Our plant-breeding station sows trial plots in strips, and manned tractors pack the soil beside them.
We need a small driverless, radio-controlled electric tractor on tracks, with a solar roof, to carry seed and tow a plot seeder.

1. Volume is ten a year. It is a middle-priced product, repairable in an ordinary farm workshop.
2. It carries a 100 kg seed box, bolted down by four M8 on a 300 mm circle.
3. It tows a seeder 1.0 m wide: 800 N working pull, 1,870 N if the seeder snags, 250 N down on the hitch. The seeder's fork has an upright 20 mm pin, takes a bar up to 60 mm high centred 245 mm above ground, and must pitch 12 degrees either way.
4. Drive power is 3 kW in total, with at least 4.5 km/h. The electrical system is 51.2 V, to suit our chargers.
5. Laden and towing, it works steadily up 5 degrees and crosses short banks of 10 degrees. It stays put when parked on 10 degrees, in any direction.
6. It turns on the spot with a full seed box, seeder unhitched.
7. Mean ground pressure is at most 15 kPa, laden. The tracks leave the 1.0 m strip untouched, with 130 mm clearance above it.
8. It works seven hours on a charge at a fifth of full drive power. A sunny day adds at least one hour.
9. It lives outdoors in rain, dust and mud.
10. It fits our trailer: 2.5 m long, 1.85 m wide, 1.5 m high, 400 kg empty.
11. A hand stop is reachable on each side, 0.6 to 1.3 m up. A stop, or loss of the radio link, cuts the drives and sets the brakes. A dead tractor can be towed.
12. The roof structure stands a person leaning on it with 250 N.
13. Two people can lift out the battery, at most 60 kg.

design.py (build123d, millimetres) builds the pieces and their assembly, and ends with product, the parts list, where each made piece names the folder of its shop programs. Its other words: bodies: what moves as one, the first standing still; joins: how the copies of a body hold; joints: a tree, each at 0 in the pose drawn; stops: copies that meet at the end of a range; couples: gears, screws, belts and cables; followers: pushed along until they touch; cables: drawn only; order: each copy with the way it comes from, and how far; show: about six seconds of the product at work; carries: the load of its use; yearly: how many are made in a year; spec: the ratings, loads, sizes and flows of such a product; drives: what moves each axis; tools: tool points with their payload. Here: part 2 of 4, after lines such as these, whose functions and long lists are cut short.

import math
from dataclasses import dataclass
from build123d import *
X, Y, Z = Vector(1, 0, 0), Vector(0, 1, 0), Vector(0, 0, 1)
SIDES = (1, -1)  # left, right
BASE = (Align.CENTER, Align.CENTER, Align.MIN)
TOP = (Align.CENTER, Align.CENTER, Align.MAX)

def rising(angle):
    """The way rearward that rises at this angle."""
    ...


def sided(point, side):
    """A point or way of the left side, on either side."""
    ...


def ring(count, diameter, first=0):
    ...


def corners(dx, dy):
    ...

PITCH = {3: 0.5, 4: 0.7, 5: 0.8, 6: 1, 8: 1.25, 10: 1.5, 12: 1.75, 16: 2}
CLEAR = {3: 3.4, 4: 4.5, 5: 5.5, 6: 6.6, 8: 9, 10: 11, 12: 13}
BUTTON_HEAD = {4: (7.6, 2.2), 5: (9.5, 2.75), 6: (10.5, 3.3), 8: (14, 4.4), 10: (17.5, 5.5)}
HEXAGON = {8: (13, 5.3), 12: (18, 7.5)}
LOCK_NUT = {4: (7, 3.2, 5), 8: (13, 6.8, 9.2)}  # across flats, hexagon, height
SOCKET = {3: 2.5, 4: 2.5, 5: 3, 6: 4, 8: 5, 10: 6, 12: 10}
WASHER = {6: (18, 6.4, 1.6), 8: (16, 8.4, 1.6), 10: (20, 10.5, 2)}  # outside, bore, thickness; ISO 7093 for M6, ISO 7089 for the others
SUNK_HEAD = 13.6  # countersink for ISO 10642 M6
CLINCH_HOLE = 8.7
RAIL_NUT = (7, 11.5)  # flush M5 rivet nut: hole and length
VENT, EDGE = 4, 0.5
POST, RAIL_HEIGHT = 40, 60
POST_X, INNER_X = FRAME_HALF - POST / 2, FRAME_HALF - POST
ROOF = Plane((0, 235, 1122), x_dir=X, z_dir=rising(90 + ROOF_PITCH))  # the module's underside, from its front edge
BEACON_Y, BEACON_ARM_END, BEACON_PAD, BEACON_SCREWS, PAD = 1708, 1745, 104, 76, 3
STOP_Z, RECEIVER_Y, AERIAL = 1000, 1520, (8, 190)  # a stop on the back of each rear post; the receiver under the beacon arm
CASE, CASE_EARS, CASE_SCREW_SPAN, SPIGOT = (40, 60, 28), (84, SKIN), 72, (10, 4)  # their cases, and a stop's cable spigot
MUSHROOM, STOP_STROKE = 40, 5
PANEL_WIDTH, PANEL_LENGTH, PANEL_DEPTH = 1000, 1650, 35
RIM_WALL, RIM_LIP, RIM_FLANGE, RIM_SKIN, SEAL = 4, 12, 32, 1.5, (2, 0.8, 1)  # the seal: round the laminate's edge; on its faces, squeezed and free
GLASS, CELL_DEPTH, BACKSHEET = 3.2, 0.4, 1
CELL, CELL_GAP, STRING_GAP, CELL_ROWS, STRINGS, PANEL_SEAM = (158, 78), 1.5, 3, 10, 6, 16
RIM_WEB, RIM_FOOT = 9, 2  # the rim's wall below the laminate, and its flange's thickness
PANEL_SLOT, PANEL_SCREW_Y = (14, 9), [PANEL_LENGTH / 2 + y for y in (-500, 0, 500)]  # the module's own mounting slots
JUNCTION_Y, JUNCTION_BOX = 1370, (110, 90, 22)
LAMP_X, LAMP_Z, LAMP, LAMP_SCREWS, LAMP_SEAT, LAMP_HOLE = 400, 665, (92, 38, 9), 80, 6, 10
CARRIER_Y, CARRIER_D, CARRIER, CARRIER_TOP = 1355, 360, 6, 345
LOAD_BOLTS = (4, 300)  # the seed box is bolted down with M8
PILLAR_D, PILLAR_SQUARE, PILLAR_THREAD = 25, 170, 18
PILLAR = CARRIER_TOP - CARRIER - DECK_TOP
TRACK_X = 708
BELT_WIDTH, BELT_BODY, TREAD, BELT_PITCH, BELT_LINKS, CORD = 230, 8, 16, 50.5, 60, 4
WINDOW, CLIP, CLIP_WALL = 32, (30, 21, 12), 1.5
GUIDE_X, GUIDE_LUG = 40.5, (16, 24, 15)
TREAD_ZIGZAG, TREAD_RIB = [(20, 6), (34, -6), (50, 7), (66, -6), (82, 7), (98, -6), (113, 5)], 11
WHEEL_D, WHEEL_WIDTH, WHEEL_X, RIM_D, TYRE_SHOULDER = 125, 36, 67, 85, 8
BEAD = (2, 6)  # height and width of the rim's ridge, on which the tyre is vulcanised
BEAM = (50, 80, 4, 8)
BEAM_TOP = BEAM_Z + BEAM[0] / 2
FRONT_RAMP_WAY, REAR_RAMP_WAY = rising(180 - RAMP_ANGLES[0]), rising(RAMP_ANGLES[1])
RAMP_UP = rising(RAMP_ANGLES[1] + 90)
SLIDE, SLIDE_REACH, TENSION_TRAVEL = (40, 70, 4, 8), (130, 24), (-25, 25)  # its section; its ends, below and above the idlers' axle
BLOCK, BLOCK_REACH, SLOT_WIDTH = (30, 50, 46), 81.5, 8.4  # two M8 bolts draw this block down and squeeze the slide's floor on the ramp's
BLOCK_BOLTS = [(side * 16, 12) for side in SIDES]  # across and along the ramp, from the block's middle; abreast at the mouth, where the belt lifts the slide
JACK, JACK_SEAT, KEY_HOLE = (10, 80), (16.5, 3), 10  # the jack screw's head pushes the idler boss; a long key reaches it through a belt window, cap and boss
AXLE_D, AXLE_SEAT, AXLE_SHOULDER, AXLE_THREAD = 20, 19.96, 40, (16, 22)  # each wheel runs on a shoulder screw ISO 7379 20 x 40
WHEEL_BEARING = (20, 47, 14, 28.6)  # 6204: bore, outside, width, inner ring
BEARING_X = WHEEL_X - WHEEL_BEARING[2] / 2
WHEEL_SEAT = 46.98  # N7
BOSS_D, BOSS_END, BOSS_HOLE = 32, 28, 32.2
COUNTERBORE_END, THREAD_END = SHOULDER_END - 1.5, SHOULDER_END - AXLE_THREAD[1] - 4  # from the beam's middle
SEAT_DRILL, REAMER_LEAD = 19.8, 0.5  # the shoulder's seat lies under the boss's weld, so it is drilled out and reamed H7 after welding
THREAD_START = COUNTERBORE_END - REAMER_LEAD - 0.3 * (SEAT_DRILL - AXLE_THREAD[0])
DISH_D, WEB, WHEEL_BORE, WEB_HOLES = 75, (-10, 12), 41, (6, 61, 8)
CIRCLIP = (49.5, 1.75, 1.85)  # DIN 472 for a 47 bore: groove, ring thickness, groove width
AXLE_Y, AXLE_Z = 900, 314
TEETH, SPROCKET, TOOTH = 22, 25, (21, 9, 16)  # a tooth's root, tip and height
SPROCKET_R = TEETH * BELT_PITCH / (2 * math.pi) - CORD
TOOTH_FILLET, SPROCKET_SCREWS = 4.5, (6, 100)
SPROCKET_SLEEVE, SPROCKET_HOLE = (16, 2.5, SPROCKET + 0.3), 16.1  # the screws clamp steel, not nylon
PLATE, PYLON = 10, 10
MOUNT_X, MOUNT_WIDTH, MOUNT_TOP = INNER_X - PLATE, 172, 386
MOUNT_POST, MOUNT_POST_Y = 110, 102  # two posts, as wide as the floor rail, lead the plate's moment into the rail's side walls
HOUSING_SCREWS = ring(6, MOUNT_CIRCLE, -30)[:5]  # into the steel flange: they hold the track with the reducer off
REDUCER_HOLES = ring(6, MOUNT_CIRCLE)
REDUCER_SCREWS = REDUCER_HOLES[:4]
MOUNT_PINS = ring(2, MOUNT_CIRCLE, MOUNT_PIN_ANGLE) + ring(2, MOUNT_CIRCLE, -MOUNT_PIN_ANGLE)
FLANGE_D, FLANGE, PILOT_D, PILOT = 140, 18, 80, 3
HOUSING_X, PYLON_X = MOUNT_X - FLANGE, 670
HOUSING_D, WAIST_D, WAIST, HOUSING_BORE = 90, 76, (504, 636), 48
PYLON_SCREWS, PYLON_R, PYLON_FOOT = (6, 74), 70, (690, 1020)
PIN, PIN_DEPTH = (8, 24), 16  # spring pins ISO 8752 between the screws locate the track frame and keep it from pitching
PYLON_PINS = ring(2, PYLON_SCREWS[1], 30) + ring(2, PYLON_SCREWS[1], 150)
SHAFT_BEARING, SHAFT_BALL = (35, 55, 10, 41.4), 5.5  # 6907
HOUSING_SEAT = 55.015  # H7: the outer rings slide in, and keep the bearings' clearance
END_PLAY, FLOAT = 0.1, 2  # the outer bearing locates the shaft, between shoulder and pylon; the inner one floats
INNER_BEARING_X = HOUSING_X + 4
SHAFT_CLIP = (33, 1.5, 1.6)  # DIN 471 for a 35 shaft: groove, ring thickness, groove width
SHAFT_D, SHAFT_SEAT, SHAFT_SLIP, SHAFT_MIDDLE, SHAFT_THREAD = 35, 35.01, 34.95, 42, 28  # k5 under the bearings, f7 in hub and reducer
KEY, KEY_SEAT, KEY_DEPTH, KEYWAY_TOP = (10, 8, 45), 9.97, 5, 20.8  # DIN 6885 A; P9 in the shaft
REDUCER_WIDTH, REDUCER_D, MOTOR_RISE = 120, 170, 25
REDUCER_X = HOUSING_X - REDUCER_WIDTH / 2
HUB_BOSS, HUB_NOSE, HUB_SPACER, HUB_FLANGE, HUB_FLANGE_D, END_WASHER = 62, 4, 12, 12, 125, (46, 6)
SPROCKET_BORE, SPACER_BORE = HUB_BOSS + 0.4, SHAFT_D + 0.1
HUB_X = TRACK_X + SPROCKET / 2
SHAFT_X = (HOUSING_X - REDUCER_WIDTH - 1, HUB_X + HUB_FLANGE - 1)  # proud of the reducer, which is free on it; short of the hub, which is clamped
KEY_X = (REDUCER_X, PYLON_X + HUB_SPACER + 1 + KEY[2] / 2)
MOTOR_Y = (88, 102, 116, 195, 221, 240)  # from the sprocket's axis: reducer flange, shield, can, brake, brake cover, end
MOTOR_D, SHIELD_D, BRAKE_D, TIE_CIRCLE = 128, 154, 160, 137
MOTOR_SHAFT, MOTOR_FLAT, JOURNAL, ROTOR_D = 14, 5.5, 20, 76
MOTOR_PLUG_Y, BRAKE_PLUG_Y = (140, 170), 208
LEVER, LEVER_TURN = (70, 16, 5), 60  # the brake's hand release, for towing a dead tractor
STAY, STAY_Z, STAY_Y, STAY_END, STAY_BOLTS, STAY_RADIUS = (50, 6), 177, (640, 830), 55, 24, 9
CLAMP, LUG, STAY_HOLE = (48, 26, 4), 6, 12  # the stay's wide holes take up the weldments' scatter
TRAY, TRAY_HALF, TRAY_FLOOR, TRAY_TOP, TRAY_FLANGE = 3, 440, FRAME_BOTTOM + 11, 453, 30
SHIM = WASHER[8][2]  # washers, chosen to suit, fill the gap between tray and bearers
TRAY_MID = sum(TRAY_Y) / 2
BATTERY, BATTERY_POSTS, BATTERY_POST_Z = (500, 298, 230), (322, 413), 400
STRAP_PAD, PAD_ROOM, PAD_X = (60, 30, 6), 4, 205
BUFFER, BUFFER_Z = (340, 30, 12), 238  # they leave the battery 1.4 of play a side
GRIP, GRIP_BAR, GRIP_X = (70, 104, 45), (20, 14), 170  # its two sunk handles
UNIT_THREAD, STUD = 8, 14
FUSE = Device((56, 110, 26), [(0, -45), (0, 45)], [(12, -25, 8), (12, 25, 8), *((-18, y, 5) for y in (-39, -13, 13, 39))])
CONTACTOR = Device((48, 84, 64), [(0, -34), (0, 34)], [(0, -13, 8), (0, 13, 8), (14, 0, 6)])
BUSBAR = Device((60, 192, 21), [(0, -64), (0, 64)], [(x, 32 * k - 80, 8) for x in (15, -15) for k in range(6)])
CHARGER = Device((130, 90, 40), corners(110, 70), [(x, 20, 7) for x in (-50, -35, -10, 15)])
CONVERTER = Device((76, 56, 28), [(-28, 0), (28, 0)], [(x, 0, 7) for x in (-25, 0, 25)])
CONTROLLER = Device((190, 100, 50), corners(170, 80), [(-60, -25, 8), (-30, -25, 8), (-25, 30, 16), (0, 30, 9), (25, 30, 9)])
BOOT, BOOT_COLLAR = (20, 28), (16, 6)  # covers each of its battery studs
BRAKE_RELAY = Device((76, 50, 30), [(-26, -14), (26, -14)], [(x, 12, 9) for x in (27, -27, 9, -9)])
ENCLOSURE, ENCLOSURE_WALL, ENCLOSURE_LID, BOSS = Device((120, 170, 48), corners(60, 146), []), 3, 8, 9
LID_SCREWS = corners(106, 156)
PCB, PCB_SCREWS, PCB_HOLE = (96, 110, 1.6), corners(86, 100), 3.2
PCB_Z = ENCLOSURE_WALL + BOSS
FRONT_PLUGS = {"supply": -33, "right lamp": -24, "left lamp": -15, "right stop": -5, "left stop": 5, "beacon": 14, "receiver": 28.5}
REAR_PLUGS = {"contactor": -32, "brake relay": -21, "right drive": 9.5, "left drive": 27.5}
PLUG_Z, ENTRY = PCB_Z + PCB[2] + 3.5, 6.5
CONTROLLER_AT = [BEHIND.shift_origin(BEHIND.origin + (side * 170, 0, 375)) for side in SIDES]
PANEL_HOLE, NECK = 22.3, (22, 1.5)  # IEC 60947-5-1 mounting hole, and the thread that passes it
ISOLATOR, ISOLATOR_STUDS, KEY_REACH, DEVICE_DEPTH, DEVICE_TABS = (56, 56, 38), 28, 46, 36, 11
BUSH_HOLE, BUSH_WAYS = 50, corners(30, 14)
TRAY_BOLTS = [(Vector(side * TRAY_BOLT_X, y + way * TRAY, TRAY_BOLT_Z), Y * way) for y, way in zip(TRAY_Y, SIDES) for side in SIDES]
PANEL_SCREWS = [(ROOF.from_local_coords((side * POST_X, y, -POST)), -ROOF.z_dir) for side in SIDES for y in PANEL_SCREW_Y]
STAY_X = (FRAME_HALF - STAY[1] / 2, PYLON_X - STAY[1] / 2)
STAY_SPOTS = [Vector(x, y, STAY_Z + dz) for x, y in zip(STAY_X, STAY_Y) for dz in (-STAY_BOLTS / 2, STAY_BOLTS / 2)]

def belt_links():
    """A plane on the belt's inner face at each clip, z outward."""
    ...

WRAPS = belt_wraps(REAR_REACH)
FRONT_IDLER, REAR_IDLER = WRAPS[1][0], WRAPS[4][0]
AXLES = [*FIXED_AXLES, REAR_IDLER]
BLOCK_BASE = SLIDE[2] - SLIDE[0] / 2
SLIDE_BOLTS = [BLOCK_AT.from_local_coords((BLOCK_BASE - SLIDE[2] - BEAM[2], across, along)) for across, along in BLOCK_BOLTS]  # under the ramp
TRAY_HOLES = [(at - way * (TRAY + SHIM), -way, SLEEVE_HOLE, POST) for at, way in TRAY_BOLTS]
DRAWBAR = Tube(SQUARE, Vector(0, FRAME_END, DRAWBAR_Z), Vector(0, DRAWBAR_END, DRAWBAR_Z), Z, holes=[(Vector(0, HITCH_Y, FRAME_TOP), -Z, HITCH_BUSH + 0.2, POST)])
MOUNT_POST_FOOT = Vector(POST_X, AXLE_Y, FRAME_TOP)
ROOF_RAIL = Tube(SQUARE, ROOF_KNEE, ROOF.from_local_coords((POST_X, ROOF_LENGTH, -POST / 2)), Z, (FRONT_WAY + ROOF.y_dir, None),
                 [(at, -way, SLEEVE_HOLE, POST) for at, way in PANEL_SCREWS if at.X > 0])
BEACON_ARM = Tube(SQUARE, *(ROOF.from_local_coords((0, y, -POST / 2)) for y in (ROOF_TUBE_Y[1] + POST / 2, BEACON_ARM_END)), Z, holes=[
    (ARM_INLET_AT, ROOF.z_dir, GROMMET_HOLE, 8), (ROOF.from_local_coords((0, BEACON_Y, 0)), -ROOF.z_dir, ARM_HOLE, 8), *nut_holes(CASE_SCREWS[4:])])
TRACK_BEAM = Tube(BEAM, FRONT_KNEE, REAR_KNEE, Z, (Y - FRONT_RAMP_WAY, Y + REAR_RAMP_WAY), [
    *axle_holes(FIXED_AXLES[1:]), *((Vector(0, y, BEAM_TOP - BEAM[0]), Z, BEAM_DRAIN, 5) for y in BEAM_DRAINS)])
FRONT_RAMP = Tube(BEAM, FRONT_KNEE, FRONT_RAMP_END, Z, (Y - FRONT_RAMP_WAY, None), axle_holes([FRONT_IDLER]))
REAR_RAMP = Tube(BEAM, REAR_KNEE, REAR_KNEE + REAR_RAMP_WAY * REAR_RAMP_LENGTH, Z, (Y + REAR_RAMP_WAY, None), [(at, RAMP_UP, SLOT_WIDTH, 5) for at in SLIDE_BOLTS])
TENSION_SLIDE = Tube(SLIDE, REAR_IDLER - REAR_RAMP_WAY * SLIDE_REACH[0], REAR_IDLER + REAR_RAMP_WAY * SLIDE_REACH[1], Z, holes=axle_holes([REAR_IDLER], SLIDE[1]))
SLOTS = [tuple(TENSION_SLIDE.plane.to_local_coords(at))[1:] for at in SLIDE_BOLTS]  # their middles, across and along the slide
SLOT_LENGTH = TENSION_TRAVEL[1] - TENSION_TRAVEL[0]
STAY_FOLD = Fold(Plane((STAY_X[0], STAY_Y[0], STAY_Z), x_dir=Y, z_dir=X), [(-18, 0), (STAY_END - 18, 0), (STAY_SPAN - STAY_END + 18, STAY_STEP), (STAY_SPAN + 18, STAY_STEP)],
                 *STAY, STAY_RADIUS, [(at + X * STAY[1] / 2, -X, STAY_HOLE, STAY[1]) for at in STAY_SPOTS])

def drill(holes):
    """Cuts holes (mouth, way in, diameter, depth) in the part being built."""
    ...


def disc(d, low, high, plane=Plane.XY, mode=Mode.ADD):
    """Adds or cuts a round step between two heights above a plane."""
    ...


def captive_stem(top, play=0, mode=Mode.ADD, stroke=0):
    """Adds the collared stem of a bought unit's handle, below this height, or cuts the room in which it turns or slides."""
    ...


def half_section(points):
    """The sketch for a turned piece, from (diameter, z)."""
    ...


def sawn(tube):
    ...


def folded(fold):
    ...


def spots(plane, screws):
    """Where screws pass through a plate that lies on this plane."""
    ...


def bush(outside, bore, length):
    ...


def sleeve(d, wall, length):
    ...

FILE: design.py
def make_carrier_plate():
    """The round plate that carries the seed box."""
    with BuildPart() as part:
        with BuildSketch():
            Circle(CARRIER_D / 2)
            with Locations(*ring(*LOAD_BOLTS)):
                Circle(CLEAR[8] / 2, mode=Mode.SUBTRACT)
        extrude(amount=CARRIER)
        with Locations(Plane.XY.offset(CARRIER)), Locations(*corners(PILLAR_SQUARE, PILLAR_SQUARE)):
            CounterSinkHole(CLEAR[6] / 2, SUNK_HEAD / 2, counter_sink_angle=90)
    return part.part


def make_pillar():
    with BuildPart() as part:
        Cylinder(PILLAR_D / 2, PILLAR, align=BASE)
        chamfer(part.edges().filter_by(GeomType.CIRCLE), EDGE)
        Hole((6 - PITCH[6]) / 2)
        disc(6, 0, PILLAR_THREAD, mode=Mode.SUBTRACT)
        disc(6, PILLAR - PILLAR_THREAD, PILLAR, mode=Mode.SUBTRACT)
    return part.part


# ================================================================ track frame
PYLON_PLANE = Plane((PYLON_X, AXLE_Y, AXLE_Z), x_dir=Y, z_dir=X)
PYLON_BORE = 49  # covers the bearing's outer ring


def make_track_beam():
    return sawn(TRACK_BEAM)


def make_front_ramp():
    return sawn(FRONT_RAMP)


def make_rear_ramp():
    return sawn(REAR_RAMP)


def make_tension_slide():
    """The two bolts that lock it pass through slots in its floor."""
    with BuildPart() as part:
        add(sawn(TENSION_SLIDE))
        with BuildSketch(Plane.YZ):
            with Locations(*SLOTS):
                SlotCenterToCenter(SLOT_LENGTH, SLOT_WIDTH, rotation=90)
        extrude(amount=-SLIDE[0], mode=Mode.SUBTRACT)
    return part.part


def make_tension_block():
    """Stands still inside the slide, as the nut of the jack screw and of both locking bolts; z is the jack screw's axis."""
    with BuildPart() as part:
        with Locations((BLOCK_BASE + BLOCK[0] / 2, 0, 0)):
            Box(*BLOCK)
        Hole(JACK[0] / 2)  # M10
        with Locations(Plane.YZ), Locations(*BLOCK_BOLTS):
            Hole(8 / 2)  # M8
    return part.part


def tube_cap(section, hole):
    depth, width, _, corner = section
    with BuildPart() as part:
        with BuildSketch():
            RectangleRounded(depth - 2, width - 2, corner - 1)
            if hole:
                Circle(hole / 2, mode=Mode.SUBTRACT)
        extrude(amount=PAD)
    return part.part


def make_front_cap():
    return tube_cap(BEAM, 0)


def make_tension_cap():
    return tube_cap(SLIDE, KEY_HOLE + 1)


def make_pylon():
    """About the sprocket's axis; it stands on the beam."""
    feet = [Vector(y - AXLE_Y, BEAM_TOP - AXLE_Z) for y in PYLON_FOOT]
    toes = [foot + Y * 12 for foot in feet]
    touch = [toe.normalized().rotate(Axis.Z, hand * math.degrees(math.acos(PYLON_R / toe.length))) * PYLON_R for toe, hand in zip(toes, (-1, 1))]
    with BuildPart() as part:
        with BuildSketch():
            with BuildLine():
                Polyline(touch[0], toes[0], feet[0], feet[1], toes[1], touch[1])
                ThreePointArc(touch[1], (0, PYLON_R), touch[0])
            make_face()
            Circle(PYLON_BORE / 2, mode=Mode.SUBTRACT)
            with Locations(*spots(PYLON_PLANE, ((at, X) for at in STAY_SPOTS[2:]))):
                Circle(CLEAR[8] / 2, mode=Mode.SUBTRACT)
        extrude(amount=PYLON)
        with Locations(*ring(*PYLON_SCREWS)):
            Hole(CLEAR[8] / 2)
        with Locations(*PYLON_PINS):
            Hole(PIN[0] / 2)
    return part.part


def make_stay():
    return folded(STAY_FOLD)


def make_clamp_plate():
    with BuildPart() as part:
        with BuildSketch():
            RectangleRounded(CLAMP[1], CLAMP[0], 5)
            with GridLocations(0, STAY_BOLTS, 1, 2):
                Circle(CLEAR[8] / 2, mode=Mode.SUBTRACT)
        extrude(amount=CLAMP[2])
    return part.part


# ================================================================ wheels and belt
def boss_outside(half):
    """One end of an axle boss; it bears on the bearing's inner ring only."""
    return [(BOSS_END, half), (BOSS_END, half - 1), (BOSS_D, half - 3)]


def boss_inside(half):
    """One end's bore, for a wheel screw's shoulder and thread."""
    d = AXLE_THREAD[0]
    return [(AXLE_D + 2 * EDGE, half), (AXLE_D, half - EDGE), (AXLE_D, COUNTERBORE_END), (SEAT_DRILL, COUNTERBORE_END - REAMER_LEAD),
            (d, THREAD_START), (d, THREAD_END), (d - PITCH[d], THREAD_END)]


def two_ended(outside, inside):
    end = [*outside[::-1], *inside]
    with BuildPart() as part:
        revolve(half_section([*end, *((d, -z) for d, z in end[::-1])]), Axis.Z)
    return part.part


def make_axle_boss():
    """Welded through the beam, so that the wheel screws clamp solid steel."""
    return two_ended(boss_outside(BEARING_X), boss_inside(BEARING_X))


def make_idler_boss():
    """An axle boss, with a seat on its -x side for the jack screw's head and a way through for the key."""
    with BuildPart() as part:
        add(make_axle_boss())
        with Locations(Plane((-BOSS_D / 2, 0, 0), z_dir=-X)):
            CounterBoreHole(KEY_HOLE / 2, JACK_SEAT[0] / 2, JACK_SEAT[1])
    return part.part


def bead(d):
    height, width = BEAD
    return [(d, -width / 2 - height), (d + 2 * height, -width / 2), (d + 2 * height, width / 2), (d, width / 2 + height)]


def wheel_rim():
    half = WHEEL_WIDTH / 2
    return [(RIM_D - 2, -half), (RIM_D, 1 - half), *bead(RIM_D), (RIM_D, half - 1), (RIM_D - 2, half)]


def wheel_hub_faces():
    """The dished outer and inner faces of a wheel hub, each from its rim to the bore."""
    half, seat, bore = WHEEL_WIDTH / 2, WHEEL_BEARING[2] / 2, WHEEL_SEAT
    outer = [(DISH_D + 4, half), (DISH_D, half - 2), (DISH_D, WEB[1]), (bore + 1, WEB[1]), (bore, WEB[1] - EDGE), (bore, -seat), (WHEEL_BORE, -seat), (WHEEL_BORE, WEB[0])]
    inner = [(DISH_D + 4, -half), (DISH_D, 2 - half), (DISH_D, WEB[0]), (WHEEL_BORE, WEB[0])]
    return outer, inner


def make_wheel_hub():
    """About the middle of its bearing; +z is outward."""
    seat = WHEEL_BEARING[2] / 2
    outer, inner = wheel_hub_faces()
    with BuildPart() as part:
        revolve(half_section([*wheel_rim(), *outer, *inner[-2::-1]]), Axis.Z)
        disc(CIRCLIP[0], seat, seat + CIRCLIP[2], mode=Mode.SUBTRACT)
        with Locations(*ring(*WEB_HOLES[:2])):
            Hole(WEB_HOLES[2] / 2)
    return part.part


def make_tyre():
    """Moulded and bonded on its hub."""
    half = WHEEL_WIDTH / 2
    with BuildPart() as part:
        revolve(half_section([*wheel_rim(), (WHEEL_D, half), (WHEEL_D, -half)]), Axis.Z)
        fillet(part.edges().filter_by(GeomType.CIRCLE).sort_by(SortBy.RADIUS)[-2:], TYRE_SHOULDER)
    return part.part


def make_circlip():
    with BuildPart() as part:
        with BuildSketch():
            Circle(CIRCLIP[0] / 2)
            with Locations((0.8, 0)):
                Circle(21, mode=Mode.SUBTRACT)
            Rectangle(CIRCLIP[0], 8, align=(Align.MIN, Align.CENTER), mode=Mode.SUBTRACT)
        extrude(amount=CIRCLIP[1])
    return part.part


def make_shaft_clip():
    with BuildPart() as part:
        with BuildSketch():
            with Locations((-0.8, 0)):
                Circle(19.6)
            Circle(SHAFT_CLIP[0] / 2, mode=Mode.SUBTRACT)
            Rectangle(SHAFT_D, 5, align=(Align.MIN, Align.CENTER), mode=Mode.SUBTRACT)
        extrude(amount=SHAFT_CLIP[1])
    return part.part


def make_inner_ring(bearing):
    bore, _, width, shoulder = bearing
    with BuildPart() as part:
        Cylinder(shoulder / 2, width, align=BASE)
        Hole(bore / 2)
        chamfer(part.edges().filter_by(GeomType.CIRCLE).sort_by(SortBy.RADIUS)[:2], 0.6)
    return part.part


def make_outer_ring(bearing):
    """With its balls and seals."""
    _, outside, width, shoulder = bearing
    land = outside - 0.6 * (outside - shoulder) / 2 - 2
    with BuildPart() as part:
        revolve(half_section([(outside - 1.2, 0), (outside, 0.6), (outside, width - 0.6), (outside - 1.2, width), (land, width), (land, width - 0.3), (shoulder + 0.1, width - 0.3),
                              (shoulder + 0.1, 0.3), (land, 0.3), (land, 0)]), Axis.Z)
    return part.part


def make_shaft_ring(inner):
    bore, outside, width, _ = SHAFT_BEARING
    with BuildPart() as part:
        add((make_inner_ring if inner else make_outer_ring)(SHAFT_BEARING))
        with Locations((0, 0, width / 2)):
            Torus((bore + outside) / 4, SHAFT_BALL / 2 + (0.05 if inner else 0), mode=Mode.SUBTRACT if inner else Mode.ADD)
    return part.part


def belt_loop(height):
    """The face inside the line that runs so far above the belt's inner face."""
    arcs = [[centre + rising(start + wrap * f) * (r + height) for f in (0, 0.5, 1)] for centre, r, start, wrap, _ in WRAPS]
    with BuildSketch(Plane.YZ) as loop:
        with BuildLine():
            for arc, following in zip(arcs, arcs[1:] + arcs[:1]):
                ThreePointArc(*((p.Y, p.Z) for p in arc))
                Line((arc[2].Y, arc[2].Z), (following[0].Y, following[0].Z))
        make_face()
    return loop.sketch


def belt_link(hand):
    """What repeats at each pitch: the cross rod, two zigzag tread bars and two guide lugs."""
    with BuildPart() as part:
        with Locations((0, 0, 0.1)):
            Box(BELT_WIDTH - 2, CLIP[1] - 2 * CLIP_WALL, CLIP[2] - CLIP_WALL - 0.1, align=BASE)
        with BuildSketch(Plane.XY.offset(BELT_BODY / 2)):
            bar = [(x, hand * y - TREAD_RIB / 2) for x, y in TREAD_ZIGZAG] + [(x, hand * y + TREAD_RIB / 2) for x, y in TREAD_ZIGZAG[::-1]]
            Polygon(*bar, align=None)
            mirror(about=Plane.YZ)
        extrude(amount=BELT_BODY / 2 + TREAD)
        with BuildSketch(Plane.YZ.offset(GUIDE_X - GUIDE_LUG[0] / 2)):
            Polygon((-GUIDE_LUG[1] / 4, -GUIDE_LUG[2]), (GUIDE_LUG[1] / 4, -GUIDE_LUG[2]), (GUIDE_LUG[1] / 2, 2), (-GUIDE_LUG[1] / 2, 2), align=None)
        mirror(extrude(amount=GUIDE_LUG[0]), about=Plane.YZ)
    return part.part


def make_belt():
    """Two bands, with a row of windows between the cross rods that join them."""
    links = [belt_link(hand) for hand in SIDES]
    section = belt_loop(BELT_BODY) - belt_loop(0)
    with BuildPart() as part:
        for side in SIDES:
            extrude(Pos(X * side * WINDOW / 2) * section, amount=(BELT_WIDTH - WINDOW) / 2, dir=X * side)
        add([plane * links[k % 2] for k, plane in enumerate(belt_links())])
    return part.part


def make_belt_clips():
    """The steel clip round each cross rod, on which the sprocket's teeth bear."""
    with BuildSketch(Plane.YZ) as section:
        with Locations((0, 1)):
            Rectangle(CLIP[1], CLIP[2] - 1, align=(Align.CENTER, Align.MIN))
        fillet(section.vertices().group_by(Axis.Y)[-1], 3)
        Rectangle(CLIP[1] - 2 * CLIP_WALL, CLIP[2] - CLIP_WALL, align=(Align.CENTER, Align.MIN), mode=Mode.SUBTRACT)
    with BuildPart() as clip:
        extrude(section.sketch, amount=CLIP[0] / 2, both=True)
    with BuildPart() as part:
        add([plane * clip.part for plane in belt_links()])
    return part.part


def sprocket_outline():
    """A gap between two teeth lies on +x."""
    root, tip, height = TOOTH
    seat, step = SPROCKET_R, 360 / TEETH
    gap = seat * math.tan(math.radians(step / 2)) - root / 2
    points = []
    for k in range(TEETH):
        points += [Vector(seat, y).rotate(Axis.Z, k * step) for y in (-gap, gap)]
        points += [Vector(seat + height, y).rotate(Axis.Z, (k + 0.5) * step) for y in (-tip / 2, tip / 2)]
    with BuildSketch() as outline:
        Polygon(*points, align=None)
        fillet([v for v in outline.vertices() if Vector(v).length < seat + height / 2], TOOTH_FILLET)
        fillet([v for v in outline.vertices() if Vector(v).length > seat + height - 1], 3)
    return outline.sketch


def make_sprocket():
    with BuildPart() as part:
        extrude(sprocket_outline(), amount=SPROCKET)
        Hole(SPROCKET_BORE / 2)
        with Locations(*ring(*SPROCKET_SCREWS)):
            Hole(SPROCKET_HOLE / 2)
    return part.part


def make_sprocket_sleeve():
    return sleeve(*SPROCKET_SLEEVE)


# ================================================================ drive line; turned pieces have z along the tractor's x
def along_axle(points, origin):
    return [(d, x - origin) for d, x in points]


def housing_outside():
    taper = (HOUSING_D - WAIST_D) / 2
    return along_axle([
        (PILOT_D - 1, HOUSING_X - PILOT), (PILOT_D - 0.05, HOUSING_X - PILOT + 0.5), (PILOT_D - 0.05, HOUSING_X), (FLANGE_D - 2, HOUSING_X), (FLANGE_D, HOUSING_X + 1),
        (FLANGE_D, MOUNT_X - 1), (FLANGE_D - 2, MOUNT_X), (HOUSING_D, MOUNT_X), (HOUSING_D, WAIST[0]), (WAIST_D, WAIST[0] + taper), (WAIST_D, WAIST[1] - 3 * taper),
        (HOUSING_D, WAIST[1]), (HOUSING_D, PYLON_X - 1), (HOUSING_D - 2, PYLON_X)], HOUSING_X)


def housing_inside():
    seat, width = HOUSING_SEAT, SHAFT_BEARING[2]
    inner, outer = INNER_BEARING_X + width + FLOAT, PYLON_X - width - END_PLAY
    return along_axle([
        (seat + 1, HOUSING_X - PILOT), (seat, HOUSING_X - PILOT + 0.5), (seat, inner), (HOUSING_BORE, inner),
        (HOUSING_BORE, outer), (seat, outer), (seat, PYLON_X - 0.5), (seat + 1, PYLON_X)], HOUSING_X)


def blind_hole(at, way, *steps):
    """Cuts a hole of these (diameter, depth) that ends in the drill's point."""
    d, depth = steps[-1]
    section = half_section([(0, 0), (steps[0][0], 0), *steps, (0, depth + 0.3 * d)])
    plane = Plane(at, z_dir=way)
    revolve(plane * section, Axis(plane.origin, plane.z_dir), mode=Mode.SUBTRACT)


def tapped_hole(at, way, d, depth):
    """Cuts a blind tapped hole, drilled three pitches deeper than its thread."""
    blind_hole(at, way, (d, depth), (d - PITCH[d], depth), (d - PITCH[d], depth + 3 * PITCH[d]))


PYLON_THREAD = 20


def make_axle_housing():
    with BuildPart() as part:
        revolve(half_section(housing_outside() + housing_inside()[::-1]), Axis.Z)
        for d, places in ((10, HOUSING_SCREWS), (CLEAR[10], REDUCER_SCREWS), (PIN[0], MOUNT_PINS)):  # M10, clearance, pins
            drill([(Vector(x, y, 0), Z, d, FLANGE) for x, y in places])
        for x, y in ring(*PYLON_SCREWS):
            tapped_hole((x, y, PYLON_X - HOUSING_X), -Z, 8, PYLON_THREAD)
        for x, y in PYLON_PINS:
            blind_hole((x, y, PYLON_X - HOUSING_X), -Z, (PIN[0], PIN_DEPTH))
    return part.part


def shaft_outside():
    width = SHAFT_BEARING[2]
    return along_axle([
        (SHAFT_SLIP - 2, SHAFT_X[0]), (SHAFT_SLIP, SHAFT_X[0] + 1), (SHAFT_SLIP, HOUSING_X), (SHAFT_SEAT, HOUSING_X + 1), (SHAFT_SEAT, INNER_BEARING_X + width),
        (SHAFT_MIDDLE, INNER_BEARING_X + width), (SHAFT_MIDDLE, PYLON_X - width), (SHAFT_SEAT, PYLON_X - width), (SHAFT_SEAT, PYLON_X), (SHAFT_SLIP, PYLON_X + 1),
        (SHAFT_SLIP, SHAFT_X[1] - 1), (SHAFT_SLIP - 2, SHAFT_X[1])], SHAFT_X[0])


SHAFT_GROOVE = [INNER_BEARING_X - SHAFT_X[0] - back for back in (SHAFT_CLIP[2], 0)]


def make_drive_shaft():
    length = SHAFT_X[1] - SHAFT_X[0]
    with BuildPart() as part:
        revolve(half_section([(0, 0), *shaft_outside(), (0, length)]), Axis.Z)
        disc(SHAFT_MIDDLE, *SHAFT_GROOVE, mode=Mode.SUBTRACT)
        disc(SHAFT_CLIP[0], *SHAFT_GROOVE)
        with BuildSketch(Plane.YZ.offset(SHAFT_D / 2 - KEY_DEPTH)):
            with Locations(*((0, x - SHAFT_X[0]) for x in KEY_X)):
                SlotOverall(KEY[2], KEY_SEAT, rotation=90)
        extrude(amount=KEY[1], mode=Mode.SUBTRACT)
        tapped_hole((0, 0, 0), Z, 12, SHAFT_THREAD)
        tapped_hole((0, 0, length), -Z, 12, SHAFT_THREAD)
    return part.part


def make_key():
    """Lies in the shaft's keyway, about the shaft's axis."""
    with BuildPart() as part:
        with BuildSketch(Plane.YZ.offset(SHAFT_D / 2 - KEY_DEPTH)):
            SlotOverall(KEY[2], KEY[0], rotation=90)
        extrude(amount=KEY[1])
    return part.part


def keyed_bore(low, high):
    """Cuts the shaft's bore with its keyway on +x."""
    with BuildSketch(Plane.XY.offset(low)) as bore:
        Circle(SHAFT_D / 2)
        Rectangle(KEYWAY_TOP, KEY[0], align=(Align.MIN, Align.CENTER))
    extrude(bore.sketch, amount=high - low, mode=Mode.SUBTRACT)


def hub_outside():
    return along_axle([
        (HUB_BOSS - 2 * HUB_NOSE, PYLON_X + HUB_SPACER), (HUB_BOSS, PYLON_X + HUB_SPACER + HUB_NOSE), (HUB_BOSS, HUB_X), (HUB_FLANGE_D - 2, HUB_X),
        (HUB_FLANGE_D, HUB_X + 1), (HUB_FLANGE_D, HUB_X + HUB_FLANGE - 1), (HUB_FLANGE_D - 2, HUB_X + HUB_FLANGE)], HUB_X)


def make_sprocket_hub():
    outside = hub_outside()
    low, high = outside[0][1], outside[-1][1]
    with BuildPart() as part:
        revolve(half_section([*outside, (SHAFT_D + 1, high), (SHAFT_D, high - 0.5), (SHAFT_D, low + 0.5), (SHAFT_D + 1, low)]), Axis.Z)
        keyed_bore(low, high)
        with Locations(*ring(*SPROCKET_SCREWS)):
            Hole(10 / 2)  # M10
    return part.part


def make_hub_spacer():
    """Reaches through the pylon, from the hub to the bearing's inner ring."""
    return bush(SHAFT_MIDDLE, SPACER_BORE, HUB_SPACER)


def make_end_washer():
    with BuildPart() as part:
        Cylinder(END_WASHER[0] / 2, END_WASHER[1], align=BASE)
        Hole(CLEAR[12] / 2)
    return part.part


# ---------------------------------------------------------------- bought drive: the reducer lies about its output, z along it; the motor's z is its own axis
INPUT = Plane((0, MOTOR_RISE, 0), x_dir=Z, z_dir=X)
PINION_D, CROWN = 30, (128, 16.5, 28)
REDUCER_THREAD, SLEEVE_D = 23, 50

def make_reducer_housing():
    half = REDUCER_WIDTH / 2
    with BuildPart() as part:
        Cylinder(REDUCER_D / 2 - 6, REDUCER_WIDTH)
        chamfer(part.edges().filter_by(GeomType.CIRCLE), 4)
        for z in range(-42, 40, 16):  # cooling ribs
            disc(REDUCER_D, z, z + 4)
        disc(92, 40, MOTOR_Y[0], INPUT)
        disc(SHIELD_D, MOTOR_Y[0], MOTOR_Y[1], INPUT)
        disc(CROWN[0] + 14, -32, 32, mode=Mode.SUBTRACT)
        Hole((SLEEVE_D + 0.1) / 2)
        disc(PINION_D + 0.1, 40, MOTOR_Y[1], INPUT, Mode.SUBTRACT)
        disc(PINION_D + 12.2, 75.9, 84.1, INPUT, Mode.SUBTRACT)
        disc(PILOT_D, MOTOR_Y[1] - PILOT - 0.5, MOTOR_Y[1], INPUT, Mode.SUBTRACT)
        for way in SIDES:
            face = Plane((0, 0, way * half), z_dir=-Z * way)
            disc(PILOT_D, 0, PILOT + 0.5, face, Mode.SUBTRACT)
            disc(PILOT_D + 1.2, 0, 0.6, face, Mode.SUBTRACT)
            for x, y in REDUCER_HOLES:
                disc(10, 0, REDUCER_THREAD, face.shift_origin((x, y, way * half)), Mode.SUBTRACT)
        for x, y in ring(4, TIE_CIRCLE, 45):
            disc(6, MOTOR_Y[0], MOTOR_Y[1], INPUT.shift_origin(INPUT.from_local_coords((x, y))), Mode.SUBTRACT)
    return part.part


def make_reducer_output():
    half = REDUCER_WIDTH / 2
    with BuildPart() as part:
        disc(SLEEVE_D, 4 - half, half - 4)
        disc(SHAFT_MIDDLE + 2, -half, half)
        disc(*CROWN)
        disc(SLEEVE_D + 10, -31.9, -26)
        disc(SLEEVE_D + 10, CROWN[2], 31.9)
        keyed_bore(-half, half)
    return part.part


def flatted(d, low, high, mode=Mode.ADD):
    """Adds or cuts a length of the motor's shaft, with its flat."""
    with BuildSketch(Plane.XY.offset(low)) as section:
        Circle(d / 2)
        with Locations((0, MOTOR_FLAT + (d - MOTOR_SHAFT) / 2)):
            Rectangle(d, d, align=(Align.CENTER, Align.MIN), mode=Mode.SUBTRACT)
    extrude(section.sketch, amount=high - low, mode=mode)


def make_reducer_pinion():
    with BuildPart() as part:
        revolve(half_section([(0, 38), (PINION_D - 8, 38), (PINION_D, 54), (PINION_D, 76), (PINION_D + 12, 76), (PINION_D + 12, 84), (PINION_D, 84),
                              (PINION_D, MOTOR_Y[1] - 4), (0, MOTOR_Y[1] - 4)]), Axis.Z)
        flatted(MOTOR_SHAFT + 0.04, 70, MOTOR_Y[1], Mode.SUBTRACT)
    return part.part


def tie_holes(low, high):
    for x, y in ring(4, TIE_CIRCLE, 45):
        disc(CLEAR[6], low, high, Plane((x, y, 0)), Mode.SUBTRACT)


def plug_boss(z, d, reach):
    disc(d, 50, reach, Plane((0, 0, z), z_dir=-X))


def make_motor_stator():
    with BuildPart() as part:
        disc(PILOT_D - 0.05, MOTOR_Y[1] - PILOT, MOTOR_Y[1])
        disc(SHIELD_D, MOTOR_Y[1], MOTOR_Y[2])
        disc(MOTOR_D, MOTOR_Y[2], MOTOR_Y[3])
        disc(PILOT_D - 0.05, MOTOR_Y[3], MOTOR_Y[3] + PILOT)
        for z, d in zip(MOTOR_PLUG_Y, (20, 12)):  # sockets for the phases and the Hall sensors
            plug_boss(z, d, BRAKE_D / 2)
        disc(ROTOR_D + 1, MOTOR_Y[2] + 2, MOTOR_Y[3] - 10, mode=Mode.SUBTRACT)
        Hole((JOURNAL + 0.06) / 2)
        tie_holes(MOTOR_Y[1], MOTOR_Y[2])
    return part.part


def make_motor_rotor():
    with BuildPart() as part:
        flatted(MOTOR_SHAFT, 72, MOTOR_Y[4])
        disc(JOURNAL, MOTOR_Y[1] - PILOT, MOTOR_Y[3] + PILOT)
        disc(JOURNAL + 6, MOTOR_Y[2] + 2.1, MOTOR_Y[3] - 10.1)
        disc(ROTOR_D, MOTOR_Y[2] + 8, MOTOR_Y[3] - 16)
    return part.part


def make_brake_body():
    with BuildPart() as part:
        disc(BRAKE_D, MOTOR_Y[3], MOTOR_Y[4])
        chamfer(part.edges().filter_by(GeomType.CIRCLE), 2)
        with PolarLocations(BRAKE_D / 2, 20, 22.5), Locations((0, 0, MOTOR_Y[3] + 8)):  # cooling slots
            Box(8, 6, MOTOR_Y[4] - MOTOR_Y[3], align=BASE, mode=Mode.SUBTRACT)
        disc(MOTOR_D - 10, MOTOR_Y[4], MOTOR_Y[5])
        fillet(part.edges().group_by(Axis.Z)[-1], 6)
        plug_boss(BRAKE_PLUG_Y, 12, BRAKE_D / 2 + 6)
        disc(PILOT_D, MOTOR_Y[3], MOTOR_Y[3] + PILOT + 0.5, mode=Mode.SUBTRACT)
        disc(JOURNAL + 4, MOTOR_Y[3], MOTOR_Y[4] + 2, mode=Mode.SUBTRACT)
        disc(ROTOR_D + 10, BRAKE_PLUG_Y - 3.8, BRAKE_PLUG_Y + 3.8, mode=Mode.SUBTRACT)
        tie_holes(MOTOR_Y[3], MOTOR_Y[4])
        captive_stem(MOTOR_Y[5], 0.1, Mode.SUBTRACT)
    return part.part


def make_brake_lever():
    """A cam behind it draws the armature back, and latches."""
    length, width, thickness = LEVER
    with BuildPart() as part:
        with BuildSketch(Plane.XY.offset(MOTOR_Y[5] + 3)):
            with Locations((0, (length - width / 2) / 2)):
                SlotOverall(length + width / 2, width, rotation=90)
        extrude(amount=thickness)
        disc(12, MOTOR_Y[5], MOTOR_Y[5] + 3)
        captive_stem(MOTOR_Y[5])
    return part.part


def make_brake_disc():
    with BuildPart() as part:
        disc(ROTOR_D + 8, BRAKE_PLUG_Y - 3.5, BRAKE_PLUG_Y + 3.5)
        flatted(MOTOR_SHAFT + 0.04, MOTOR_Y[3], MOTOR_Y[4], Mode.SUBTRACT)
    return part.part


# ================================================================ solar module and lights, bought
GLASS_Z = PANEL_DEPTH - RIM_SKIN - SEAL[1] - GLASS
LAMINATE, LAMINATE_INSET = BACKSHEET + CELL_DEPTH + GLASS, RIM_WALL + SEAL[0]
BACKSHEET_Z = GLASS_Z - CELL_DEPTH - BACKSHEET
STRING_LENGTH = CELL_ROWS * (CELL[1] + CELL_GAP) - CELL_GAP


def panel_sketch(z, inset, inner=None):
    with BuildSketch(Plane((0, PANEL_LENGTH / 2, z))) as sketch:
        Rectangle(PANEL_WIDTH - 2 * inset, PANEL_LENGTH - 2 * inset)
        if inner:
            Rectangle(PANEL_WIDTH - 2 * inner, PANEL_LENGTH - 2 * inner, mode=Mode.SUBTRACT)
    return sketch.sketch


def make_module_rim():
    with BuildPart() as part:
        extrude(panel_sketch(0, 0, RIM_LIP), amount=PANEL_DEPTH)
        extrude(panel_sketch(0, RIM_WEB), amount=BACKSHEET_Z - SEAL[1] - RIM_FOOT, mode=Mode.SUBTRACT)
        extrude(panel_sketch(0, 0, RIM_FLANGE), amount=RIM_FOOT)
        extrude(panel_sketch(BACKSHEET_Z - SEAL[1], RIM_WALL), amount=LAMINATE + 2 * SEAL[1], mode=Mode.SUBTRACT)
        for z in (10, 22):  # grooves of the extrusion
            extrude(panel_sketch(z, 0, 0.8), amount=2, mode=Mode.SUBTRACT)
        with BuildSketch():
            with Locations(*((side * POST_X, y) for side in SIDES for y in PANEL_SCREW_Y)):
                SlotOverall(*PANEL_SLOT)
        extrude(amount=RIM_FOOT, mode=Mode.SUBTRACT)
    return part.part


def make_module_seal():
    with BuildPart() as part:
        extrude(panel_sketch(BACKSHEET_Z - SEAL[2], RIM_WALL, RIM_LIP), amount=LAMINATE + 2 * SEAL[2])
        extrude(panel_sketch(BACKSHEET_Z, LAMINATE_INSET), amount=LAMINATE, mode=Mode.SUBTRACT)
    return part.part


def make_module_backsheet():
    with BuildPart() as part:
        extrude(panel_sketch(BACKSHEET_Z, LAMINATE_INSET), amount=BACKSHEET)
    return part.part


def make_module_glass():
    with BuildPart() as part:
        extrude(panel_sketch(GLASS_Z, LAMINATE_INSET), amount=GLASS)
    return part.part


def make_cell_string():
    """Ten half cells on their ribbons."""
    with BuildPart() as part:
        with BuildSketch():
            with GridLocations(0, CELL[1] + CELL_GAP, 1, CELL_ROWS):
                Rectangle(*CELL)
            with GridLocations(CELL[0] / 2, 0, 2, 1):
                Rectangle(2, STRING_LENGTH)
        extrude(amount=CELL_DEPTH)
    return part.part


def make_junction_box():
    with BuildPart() as part:
        Box(*JUNCTION_BOX, align=TOP)
        fillet(part.edges().filter_by(Axis.Z), 8)
        for y in (-15, 15):
            disc(12, JUNCTION_BOX[0] / 2, JUNCTION_BOX[0] / 2 + STUD, Plane((0, y, -JUNCTION_BOX[2] / 2), z_dir=-X))
    return part.part


def make_lamp_body():
    with BuildPart() as part:
        with BuildSketch():
            SlotOverall(*LAMP[:2])
        extrude(amount=LAMP[2])
        chamfer(part.edges().group_by(Axis.Z)[-1], 2.5)
        disc(LAMP_HOLE - 1, -8, 0)
        with Locations(*((x, y, LAMP[2]) for x, y in ring(2, LAMP_SCREWS))):
            CounterBoreHole(CLEAR[4] / 2, BUTTON_HEAD[4][0] / 2 + 0.2, LAMP[2] - LAMP_SEAT)
    return part.part


def make_lamp_lens():
    with BuildPart() as part:
        with BuildSketch(Plane.XY.offset(LAMP[2])):
            SlotOverall(LAMP[0] - 21, LAMP[1] - 8)
        extrude(amount=6)
        fillet(part.edges().group_by(Axis.Z)[-1], 5)
    return part.part


def make_beacon_base():
    with BuildPart() as part:
        revolve(half_section([(0, 0), (100, 0), (100, 16), (96, 20), (0, 20)]), Axis.Z)
        for x, y in ring(2, BEACON_SCREWS):
            disc(5, 0, UNIT_THREAD + 1, Plane((x, y, 0)), Mode.SUBTRACT)
    return part.part


def make_beacon_lens():
    with BuildPart() as part:
        revolve(half_section([(96, 20), (96, 36), (90, 38), (86, 78), (0, 78), (0, 75), (80, 75), (84, 36), (84, 20)]), Axis.Z)
        fillet(part.edges().filter_by(GeomType.CIRCLE).group_by(Axis.Z)[-1], 5)
    return part.part


# ================================================================ electrics; all but the board are bought
def unit_block(unit, height=None, corner=4):
    """Adds a unit's case."""
    with BuildSketch() as outline:
        RectangleRounded(*unit.size[:2], corner)
    extrude(outline.sketch, amount=height or unit.size[2])


def unit_fittings(unit):
    """Adds a unit's terminals and cuts its tapped holes."""
    for x, y, d in unit.terminals:
        disc(d, unit.size[2] - 6, unit.size[2] + STUD, Plane((x, y, 0)))
    for x, y in unit.screws:
        disc(5, 0, UNIT_THREAD, Plane((x, y, 0)), Mode.SUBTRACT)


def cooling_fins(unit, y, length):
    with Locations((0, y, unit.size[2])), GridLocations(10, 0, int(unit.size[0] / 10) - 1, 1):
        Box(5, length, 6, align=TOP, mode=Mode.SUBTRACT)


def make_fuse_holder():
    with BuildPart() as part:
        unit_block(FUSE)
        with Locations((FUSE.terminals[0][0], 0, FUSE.size[2])):
            Box(18, 28, 10, align=BASE)
        unit_fittings(FUSE)
    return part.part


def make_contactor():
    with BuildPart() as part:
        unit_block(CONTACTOR, 10, 12)
        disc(CONTACTOR.size[0] - 2, 10, CONTACTOR.size[2])
        unit_fittings(CONTACTOR)
    return part.part


def make_busbar():
    with BuildPart() as part:
        unit_block(BUSBAR)
        with Locations((0, 0, BUSBAR.size[2])):  # barrier between the poles
            Box(3, BUSBAR.size[1] - 10, STUD, align=BASE)
        unit_fittings(BUSBAR)
    return part.part


def make_charge_controller():
    with BuildPart() as part:
        unit_block(CHARGER)
        cooling_fins(CHARGER, -18, 54)
        unit_fittings(CHARGER)
    return part.part


def make_converter():
    with BuildPart() as part:
        unit_block(CONVERTER)
        for y in (-19, 19):
            cooling_fins(CONVERTER, y, 18)
        unit_fittings(CONVERTER)
    return part.part


def make_motor_controller():
    with BuildPart() as part:
        unit_block(CONTROLLER)
        cooling_fins(CONTROLLER, 0, 32)
        disc(12, 0, CONTROLLER.size[0] / 2 + 8, Plane((0, 30, CONTROLLER.size[2] / 2), z_dir=X))  # signal socket
        for x, y, _ in CONTROLLER.terminals[:2]:
            disc(BOOT_COLLAR[0], CONTROLLER.size[2], CONTROLLER.size[2] + BOOT_COLLAR[1], Plane((x, y, 0)))
        unit_fittings(CONTROLLER)
    return part.part


def make_terminal_boot():
    d, length = BOOT
    grip, cable = BOOT_COLLAR[0] - 0.6, 6
    with BuildPart() as part:
        revolve(half_section([(grip, 0), (d, 0), (d, length - 10), (cable + 4, length), (cable, length), (cable, length - 2), (grip, length - 11)]), Axis.Z)
    return part.part


def make_brake_relay():
    with BuildPart() as part:
        unit_block(BRAKE_RELAY)
        disc(8, 0, BRAKE_RELAY.size[1] / 2 + 5, Plane((0, 0, BRAKE_RELAY.size[2] / 2), z_dir=Y))  # the coil's socket
        unit_fittings(BRAKE_RELAY)
    return part.part


def eared_case():
    """Adds a small sealed case with an ear for a screw at each end."""
    with BuildSketch() as ears:
        RectangleRounded(CASE[0] / 2, CASE_EARS[0], 4)
        with GridLocations(0, CASE_SCREW_SPAN, 1, 2):
            Circle(CLEAR[5] / 2, mode=Mode.SUBTRACT)
    extrude(ears.sketch, amount=CASE_EARS[1])
    with BuildSketch() as outline:
        RectangleRounded(*CASE[:2], 6)
    extrude(outline.sketch, amount=CASE[2])


def make_receiver():
    """Its aerial hangs below the roof's frame, with a clear view all round."""
    with BuildPart() as part:
        eared_case()
        disc(AERIAL[0], CASE[2], CASE[2] + AERIAL[1])
        disc(10, 0, CASE[0] / 2 + 5, Plane((0, 0, CASE[2] / 2), z_dir=X))  # socket
    return part.part


def make_stop_housing():
    with BuildPart() as part:
        eared_case()
        disc(SPIGOT[0], -SPIGOT[1], 0)
        captive_stem(CASE[2], 0.1, Mode.SUBTRACT, STOP_STROKE)
    return part.part


def make_stop_button():
    head = CASE[2] + STOP_STROKE
    with BuildPart() as part:
        revolve(half_section([(0, CASE[2]), (12, CASE[2]), (12, head), (MUSHROOM, head), (MUSHROOM, head + 8), (MUSHROOM - 12, head + 13), (0, head + 14)]), Axis.Z)
        captive_stem(CASE[2])
    return part.part


def make_battery():
    with BuildPart() as part:
        Box(*BATTERY, align=BASE)
        fillet(part.edges().filter_by(Axis.Z), 12)
        chamfer(part.edges().group_by(Axis.Z)[-1], 4)
        with Locations(*((side * GRIP_X, 0, BATTERY[2]) for side in SIDES)):
            Box(*GRIP, align=TOP, mode=Mode.SUBTRACT)
            Box(GRIP_BAR[0], GRIP[1], GRIP_BAR[1], align=TOP)
        for y in BATTERY_POSTS:
            post = Plane((-BATTERY[0] / 2, y - TRAY_MID, BATTERY_POST_Z - TRAY_FLOOR), z_dir=-X)
            disc(22, 0, 5, post)
            disc(8, 5, 18, post)
    return part.part


def make_strap_pad():
    with BuildPart() as part:
        Box(*STRAP_PAD, align=TOP)
    return part.part


def make_battery_buffer():
    with BuildPart() as part:
        Box(*BUFFER, align=BASE)
        chamfer(part.edges().filter_by(Axis.X).group_by(Axis.Z)[-1], 6)
    return part.part


def make_isolator():
    """About the outer face of the tray's wall; its neck passes through from inside."""
    back = -TRAY - ISOLATOR[2]
    with BuildPart() as part:
        disc(NECK[0], -TRAY, 18)
        with Locations((0, 0, -TRAY)):
            Box(*ISOLATOR, align=TOP)
        for x, y in ring(2, ISOLATOR_STUDS):
            disc(8, back - STUD, back, Plane((x, y, 0)))
        captive_stem(18, 0.1, Mode.SUBTRACT)
        with Locations((0, 0, 18)):
            Box(4.4, 15.4, 11, align=TOP, mode=Mode.SUBTRACT)
    return part.part


def make_isolator_key():
    """Its grip stands out beyond the cover; its bit keeps it in until it is turned a quarter, to off."""
    with BuildPart() as part:
        with BuildSketch(Plane.XY.offset(KEY_REACH)):
            RectangleRounded(14, 44, 4)
        extrude(amount=14)
        disc(12, 5, KEY_REACH)
        with Locations((0, 0, 5)):
            Box(15, 4, 3, align=BASE)
    return part.part


def make_charge_socket():
    with BuildPart() as part:
        disc(NECK[0], -DEVICE_DEPTH, 0)
        for x, y in ring(2, DEVICE_TABS):
            disc(5, -DEVICE_DEPTH - STUD, -DEVICE_DEPTH, Plane((x, y, 0)))
        disc(34, 0, 4)
        disc(28, 4, 18)
        disc(22, 6, 18, mode=Mode.SUBTRACT)
    return part.part


def make_panel_nut():
    with BuildPart() as part:
        hexagon(28, 0, 6)
        Hole(NECK[0] / 2)
    return part.part


def make_grommet(hole, bore, wall):
    """About the middle of the wall that it sits in."""
    half = [(hole, wall / 2), (hole + 3, wall / 2), (hole + 3, wall / 2 + 2), (bore, wall / 2 + 2)]
    with BuildPart() as part:
        revolve(half_section([*half, *((d, -z) for d, z in half[::-1])]), Axis.Z)
    return part.part


def make_gland(ways, cable):
    """A rubber insert with a slit way for each cable."""
    with BuildPart() as part:
        add(make_grommet(BUSH_HOLE, 0, TRAY))
        with Locations(*BUSH_WAYS[:ways]):
            Hole(cable / 2 + 0.2)
    return part.part


def make_enclosure():
    width, length, height = ENCLOSURE.size
    with BuildPart() as part:
        unit_block(ENCLOSURE, corner=6)
        with Locations((0, 0, ENCLOSURE_WALL)):
            Box(width - 2 * ENCLOSURE_WALL, length - 2 * ENCLOSURE_WALL, height, align=BASE, mode=Mode.SUBTRACT)
        for places, d, top, thread, depth in ((PCB_SCREWS, 7, PCB_Z, 3, 7), (LID_SCREWS, 11, height, 4, 12)):
            for x, y in places:
                disc(d, 0, top, Plane((x, y, 0)))
                disc(thread, top - depth, top, Plane((x, y, 0)), Mode.SUBTRACT)
        for x, y in ENCLOSURE.screws:
            disc(11, 0, UNIT_THREAD + 2, Plane((x, y, 0)))
        for plugs, way in ((FRONT_PLUGS, -1), (REAR_PLUGS, 1)):  # membrane entries, each facing its plug
            drill([(Vector(x, way * length / 2, PLUG_Z), -Y * way, ENTRY, ENCLOSURE_WALL) for x in plugs.values()])
        unit_fittings(ENCLOSURE)
    return part.part


def make_enclosure_lid():
    with BuildPart() as part:
        unit_block(ENCLOSURE, ENCLOSURE_LID, 6)
        Box(ENCLOSURE.size[0] - 26, ENCLOSURE.size[1] - 26, ENCLOSURE_LID - ENCLOSURE_WALL, align=BASE, mode=Mode.SUBTRACT)
        with Locations(*LID_SCREWS):
            Hole(CLEAR[4] / 2)
    return part.part


def make_control_board():
    with BuildPart() as part:
        with BuildSketch():
            Rectangle(*PCB[:2])
            with Locations(*PCB_SCREWS):
                Circle(PCB_HOLE / 2, mode=Mode.SUBTRACT)
        extrude(amount=PCB[2])
    return part.part


# ================================================================ standard fasteners
def hexagon(across, low, high, mode=Mode.ADD):
    with BuildSketch(Plane.XY.offset(low)) as outline:
        RegularPolygon(across / 2, 6, major_radius=False)
    extrude(outline.sketch, amount=high - low, mode=mode)


def shank(d, length):
    return [(0, -length), (d - 1.2, -length), (d, 0.6 - length)]


def make_button_screw(d, length):
    head, height = BUTTON_HEAD[d]
    with BuildPart() as part:
        revolve(half_section([*shank(d, length), (d, 0), (head, 0), (head, 0.15 * height), (0.85 * head, 0.55 * height), (0.5 * head, height), (0, height)]), Axis.Z)
        hexagon(SOCKET[d], height / 2, height, Mode.SUBTRACT)
    return part.part


def make_cap_screw(d, length):
    head = {3: 5.5, 6: 10, 10: 16}[d]
    with BuildPart() as part:
        revolve(half_section([*shank(d, length), (d, 0), (head, 0), (head, 0.9 * d), (head - 0.2 * d, d), (0, d)]), Axis.Z)
        hexagon({3: 2.5, 6: 5, 10: 8}[d], 0.45 * d, d, Mode.SUBTRACT)
    return part.part


def make_hexagon_bolt(d, length):
    with BuildPart() as part:
        revolve(half_section([*shank(d, length), (d, 0), (0, 0)]), Axis.Z)
        hexagon(HEXAGON[d][0], 0, HEXAGON[d][1])
    return part.part


def make_sunk_screw():
    with BuildPart() as part:
        revolve(half_section([*shank(6, 20), (6, -3.72), (13.44, 0), (0, 0)]), Axis.Z)
        hexagon(SOCKET[6], -2.6, 0, Mode.SUBTRACT)
    return part.part


def cross_recess(top):
    with Locations((0, 0, top)), PolarLocations(0, 2, 0, 180):
        Box(4.4, 1, 1.6, align=TOP, mode=Mode.SUBTRACT)


def make_tapping_screw(d, length):
    head, height = 1.9 * d, 0.83 * d
    with BuildPart() as part:
        revolve(half_section([(0, -length), (1, -length), (d, 0.8 * d - length), (d, 0), (head, 0), (head, 0.58 * height), (0.67 * head, height), (0, height)]), Axis.Z)
        cross_recess(height)
    return part.part


def make_wood_screw(length):
    with BuildPart() as part:
        revolve(half_section([(0, -length), (4, 4.8 - length), (4, -2), (8, 0), (0, 0)]), Axis.Z)
        cross_recess(0)
    return part.part


def make_lock_nut(d):
    across, body, height = LOCK_NUT[d]
    with BuildPart() as part:
        hexagon(across, 0, body)
        disc(across - 1, body, height)
        Hole(d / 2)
    return part.part


def make_wheel_screw():
    d, length = AXLE_THREAD
    with BuildPart() as part:
        revolve(half_section([*shank(d, AXLE_SHOULDER + length), (d, -AXLE_SHOULDER), (AXLE_SEAT, -AXLE_SHOULDER), (AXLE_SEAT, 0), (30, 0), (30, 12.5), (27, 14), (0, 14)]), Axis.Z)
        hexagon(10, 6, 14, Mode.SUBTRACT)
    return part.part


def make_washer(d):
    outside, bore, thickness = WASHER[d]
    return sleeve(outside, (outside - bore) / 2, thickness)


def make_spring_pin():
    with BuildPart() as part:
        add(sleeve(PIN[0] + 0.04, 1.5, PIN[1]))
        chamfer(part.edges().filter_by(GeomType.CIRCLE).sort_by(SortBy.RADIUS)[-2:], 0.6)
        Box(PIN[0], 0.6, PIN[1], align=(Align.MIN, Align.CENTER, Align.MIN), mode=Mode.SUBTRACT)
    return part.part


def make_rail_nut():
    return sleeve(RAIL_NUT[0] + 0.04, (RAIL_NUT[0] + 0.04 - 5) / 2, RAIL_NUT[1])


def make_clinch_nut():
    with BuildPart() as part:
        disc(CLINCH_HOLE, -0.9, 0)
        disc(11, 0, 4)
        Hole(6 / 2)
    return part.part


# ================================================================ places; lists run left side first
def facing(at, way, x_dir=None):
    return Plane(at, x_dir=x_dir, z_dir=way).location


def opposite(tube):
    """The place of a tube's twin on the right side."""
    plane = tube.plane
    return facing(sided(plane.origin, -1), sided(plane.z_dir, -1), sided(plane.x_dir, -1))


def shifted(plane, *xs):
    return [Pos(x, 0, 0) * plane.location for x in xs]


def plates(plane, thickness):
    """A plate on the left side, and the same plate on the right."""
    return shifted(plane, 0, -2 * plane.origin.X - thickness)


def heads(screws):
    return [facing(at, way) for at, way in screws]


KEY_WAY = belt_links()[0].z_dir
AXIS = Vector(0, AXLE_Y, AXLE_Z)
TRACKS = [side * TRACK_X for side in SIDES]
WHEELS = [(axle + X * track, X * hand) for track in TRACKS for axle in AXLES for hand in SIDES]


def on_axis(x, way=1, x_dir=KEY_WAY):
    """On the sprockets' axis at x, with z outward (or inward)."""
    return [facing(AXIS + X * side * x, X * side * way, x_dir) for side in SIDES]


def round_axis(x, points, way=1, x_dir=Y):
    return [place * Pos(*point) for place in on_axis(x, way, x_dir) for point in points]


def upright(x):
    """On the sprockets' axis at x, with z outward and y up."""
    return [facing(AXIS + X * side * x, X * side, Y * side) for side in SIDES]


def on_mounts(points):
    return [place * Pos(*point) for place in upright(INNER_X) for point in points]


def on_wheels(x):
    return [facing(centre + out * x, out, Y) for centre, out in WHEELS]


MOTORS = [facing(AXIS + Vector(side * REDUCER_X, 0, MOTOR_RISE), Y, X * side) for side in SIDES]
SHAFT_BEARINGS = [place for pair in zip(on_axis(INNER_BEARING_X), on_axis(PYLON_X - SHAFT_BEARING[2])) for place in pair]
KEYS = [place for pair in zip(*map(on_axis, KEY_X)) for place in pair]
SHAFT_ENDS = [place for pair in zip(on_axis(SHAFT_X[0], -1), on_axis(HUB_X + HUB_FLANGE)) for place in pair]
MOUNT_POSTS = [facing(sided(MOUNT_POST_FOOT, side) + Y * way * MOUNT_POST_Y, Z, Y * way) for side in SIDES for way in SIDES]
PLUGS = [ROOF_RAIL.plane.offset(ROOF_RAIL.length).location, opposite(ROOF_RAIL) * Pos(Z * ROOF_RAIL.length),
         *(tube.plane.offset(tube.length).location for tube in (BEACON_ARM, DRAWBAR))]
LAMPS = [facing((side * LAMP_X, 0, LAMP_Z), -Y, X) for side in SIDES]
BEACON = ROOF.location * Pos(0, BEACON_Y, PAD)
STAY_FACES = [(Vector(side * x, y, STAY_Z), X * side * way) for side in SIDES for x, y, way in zip(STAY_X, STAY_Y, SIDES)]
STAY_SCREWS = [(at + way * (STAY[1] / 2 + CLAMP[2]) + Z * dz, way) for at, way in STAY_FACES for dz in (-STAY_BOLTS / 2, STAY_BOLTS / 2)]
STAY_NUTS = [(at - way * (CLAMP[2] + STAY[1] + plate), -way) for (at, way), plate in zip(STAY_SCREWS, (LUG, LUG, PYLON, PYLON) * 2)]
PANEL_HEADS = [(at + way * SHIM, way) for at, way in PANEL_SCREWS]
NUT_WASHERS = [*((at - way * (TRAY + SHIM + POST), -way) for at, way in TRAY_BOLTS), *((at - way * (POST + RIM_FOOT), -way) for at, way in PANEL_SCREWS)]
FRAME_NUTS = [(at + way * SHIM, way) for at, way in NUT_WASHERS]
SLIDE_WASHERS = [(at + X * track, -RAMP_UP) for track in TRACKS for at in SLIDE_BOLTS]
JACK_HEAD = REAR_IDLER - REAR_RAMP_WAY * (BOSS_D / 2 - JACK_SEAT[1] + JACK[0])
BOOTS = [at.location * Pos(x, y, CONTROLLER.size[2]) for at in CONTROLLER_AT for x, y, _ in CONTROLLER.terminals[:2]]
SLEEVES = [*((at, -way) for at, way in PANEL_SCREWS), *((at, way) for at, way, _, _ in TRAY_HOLES)]
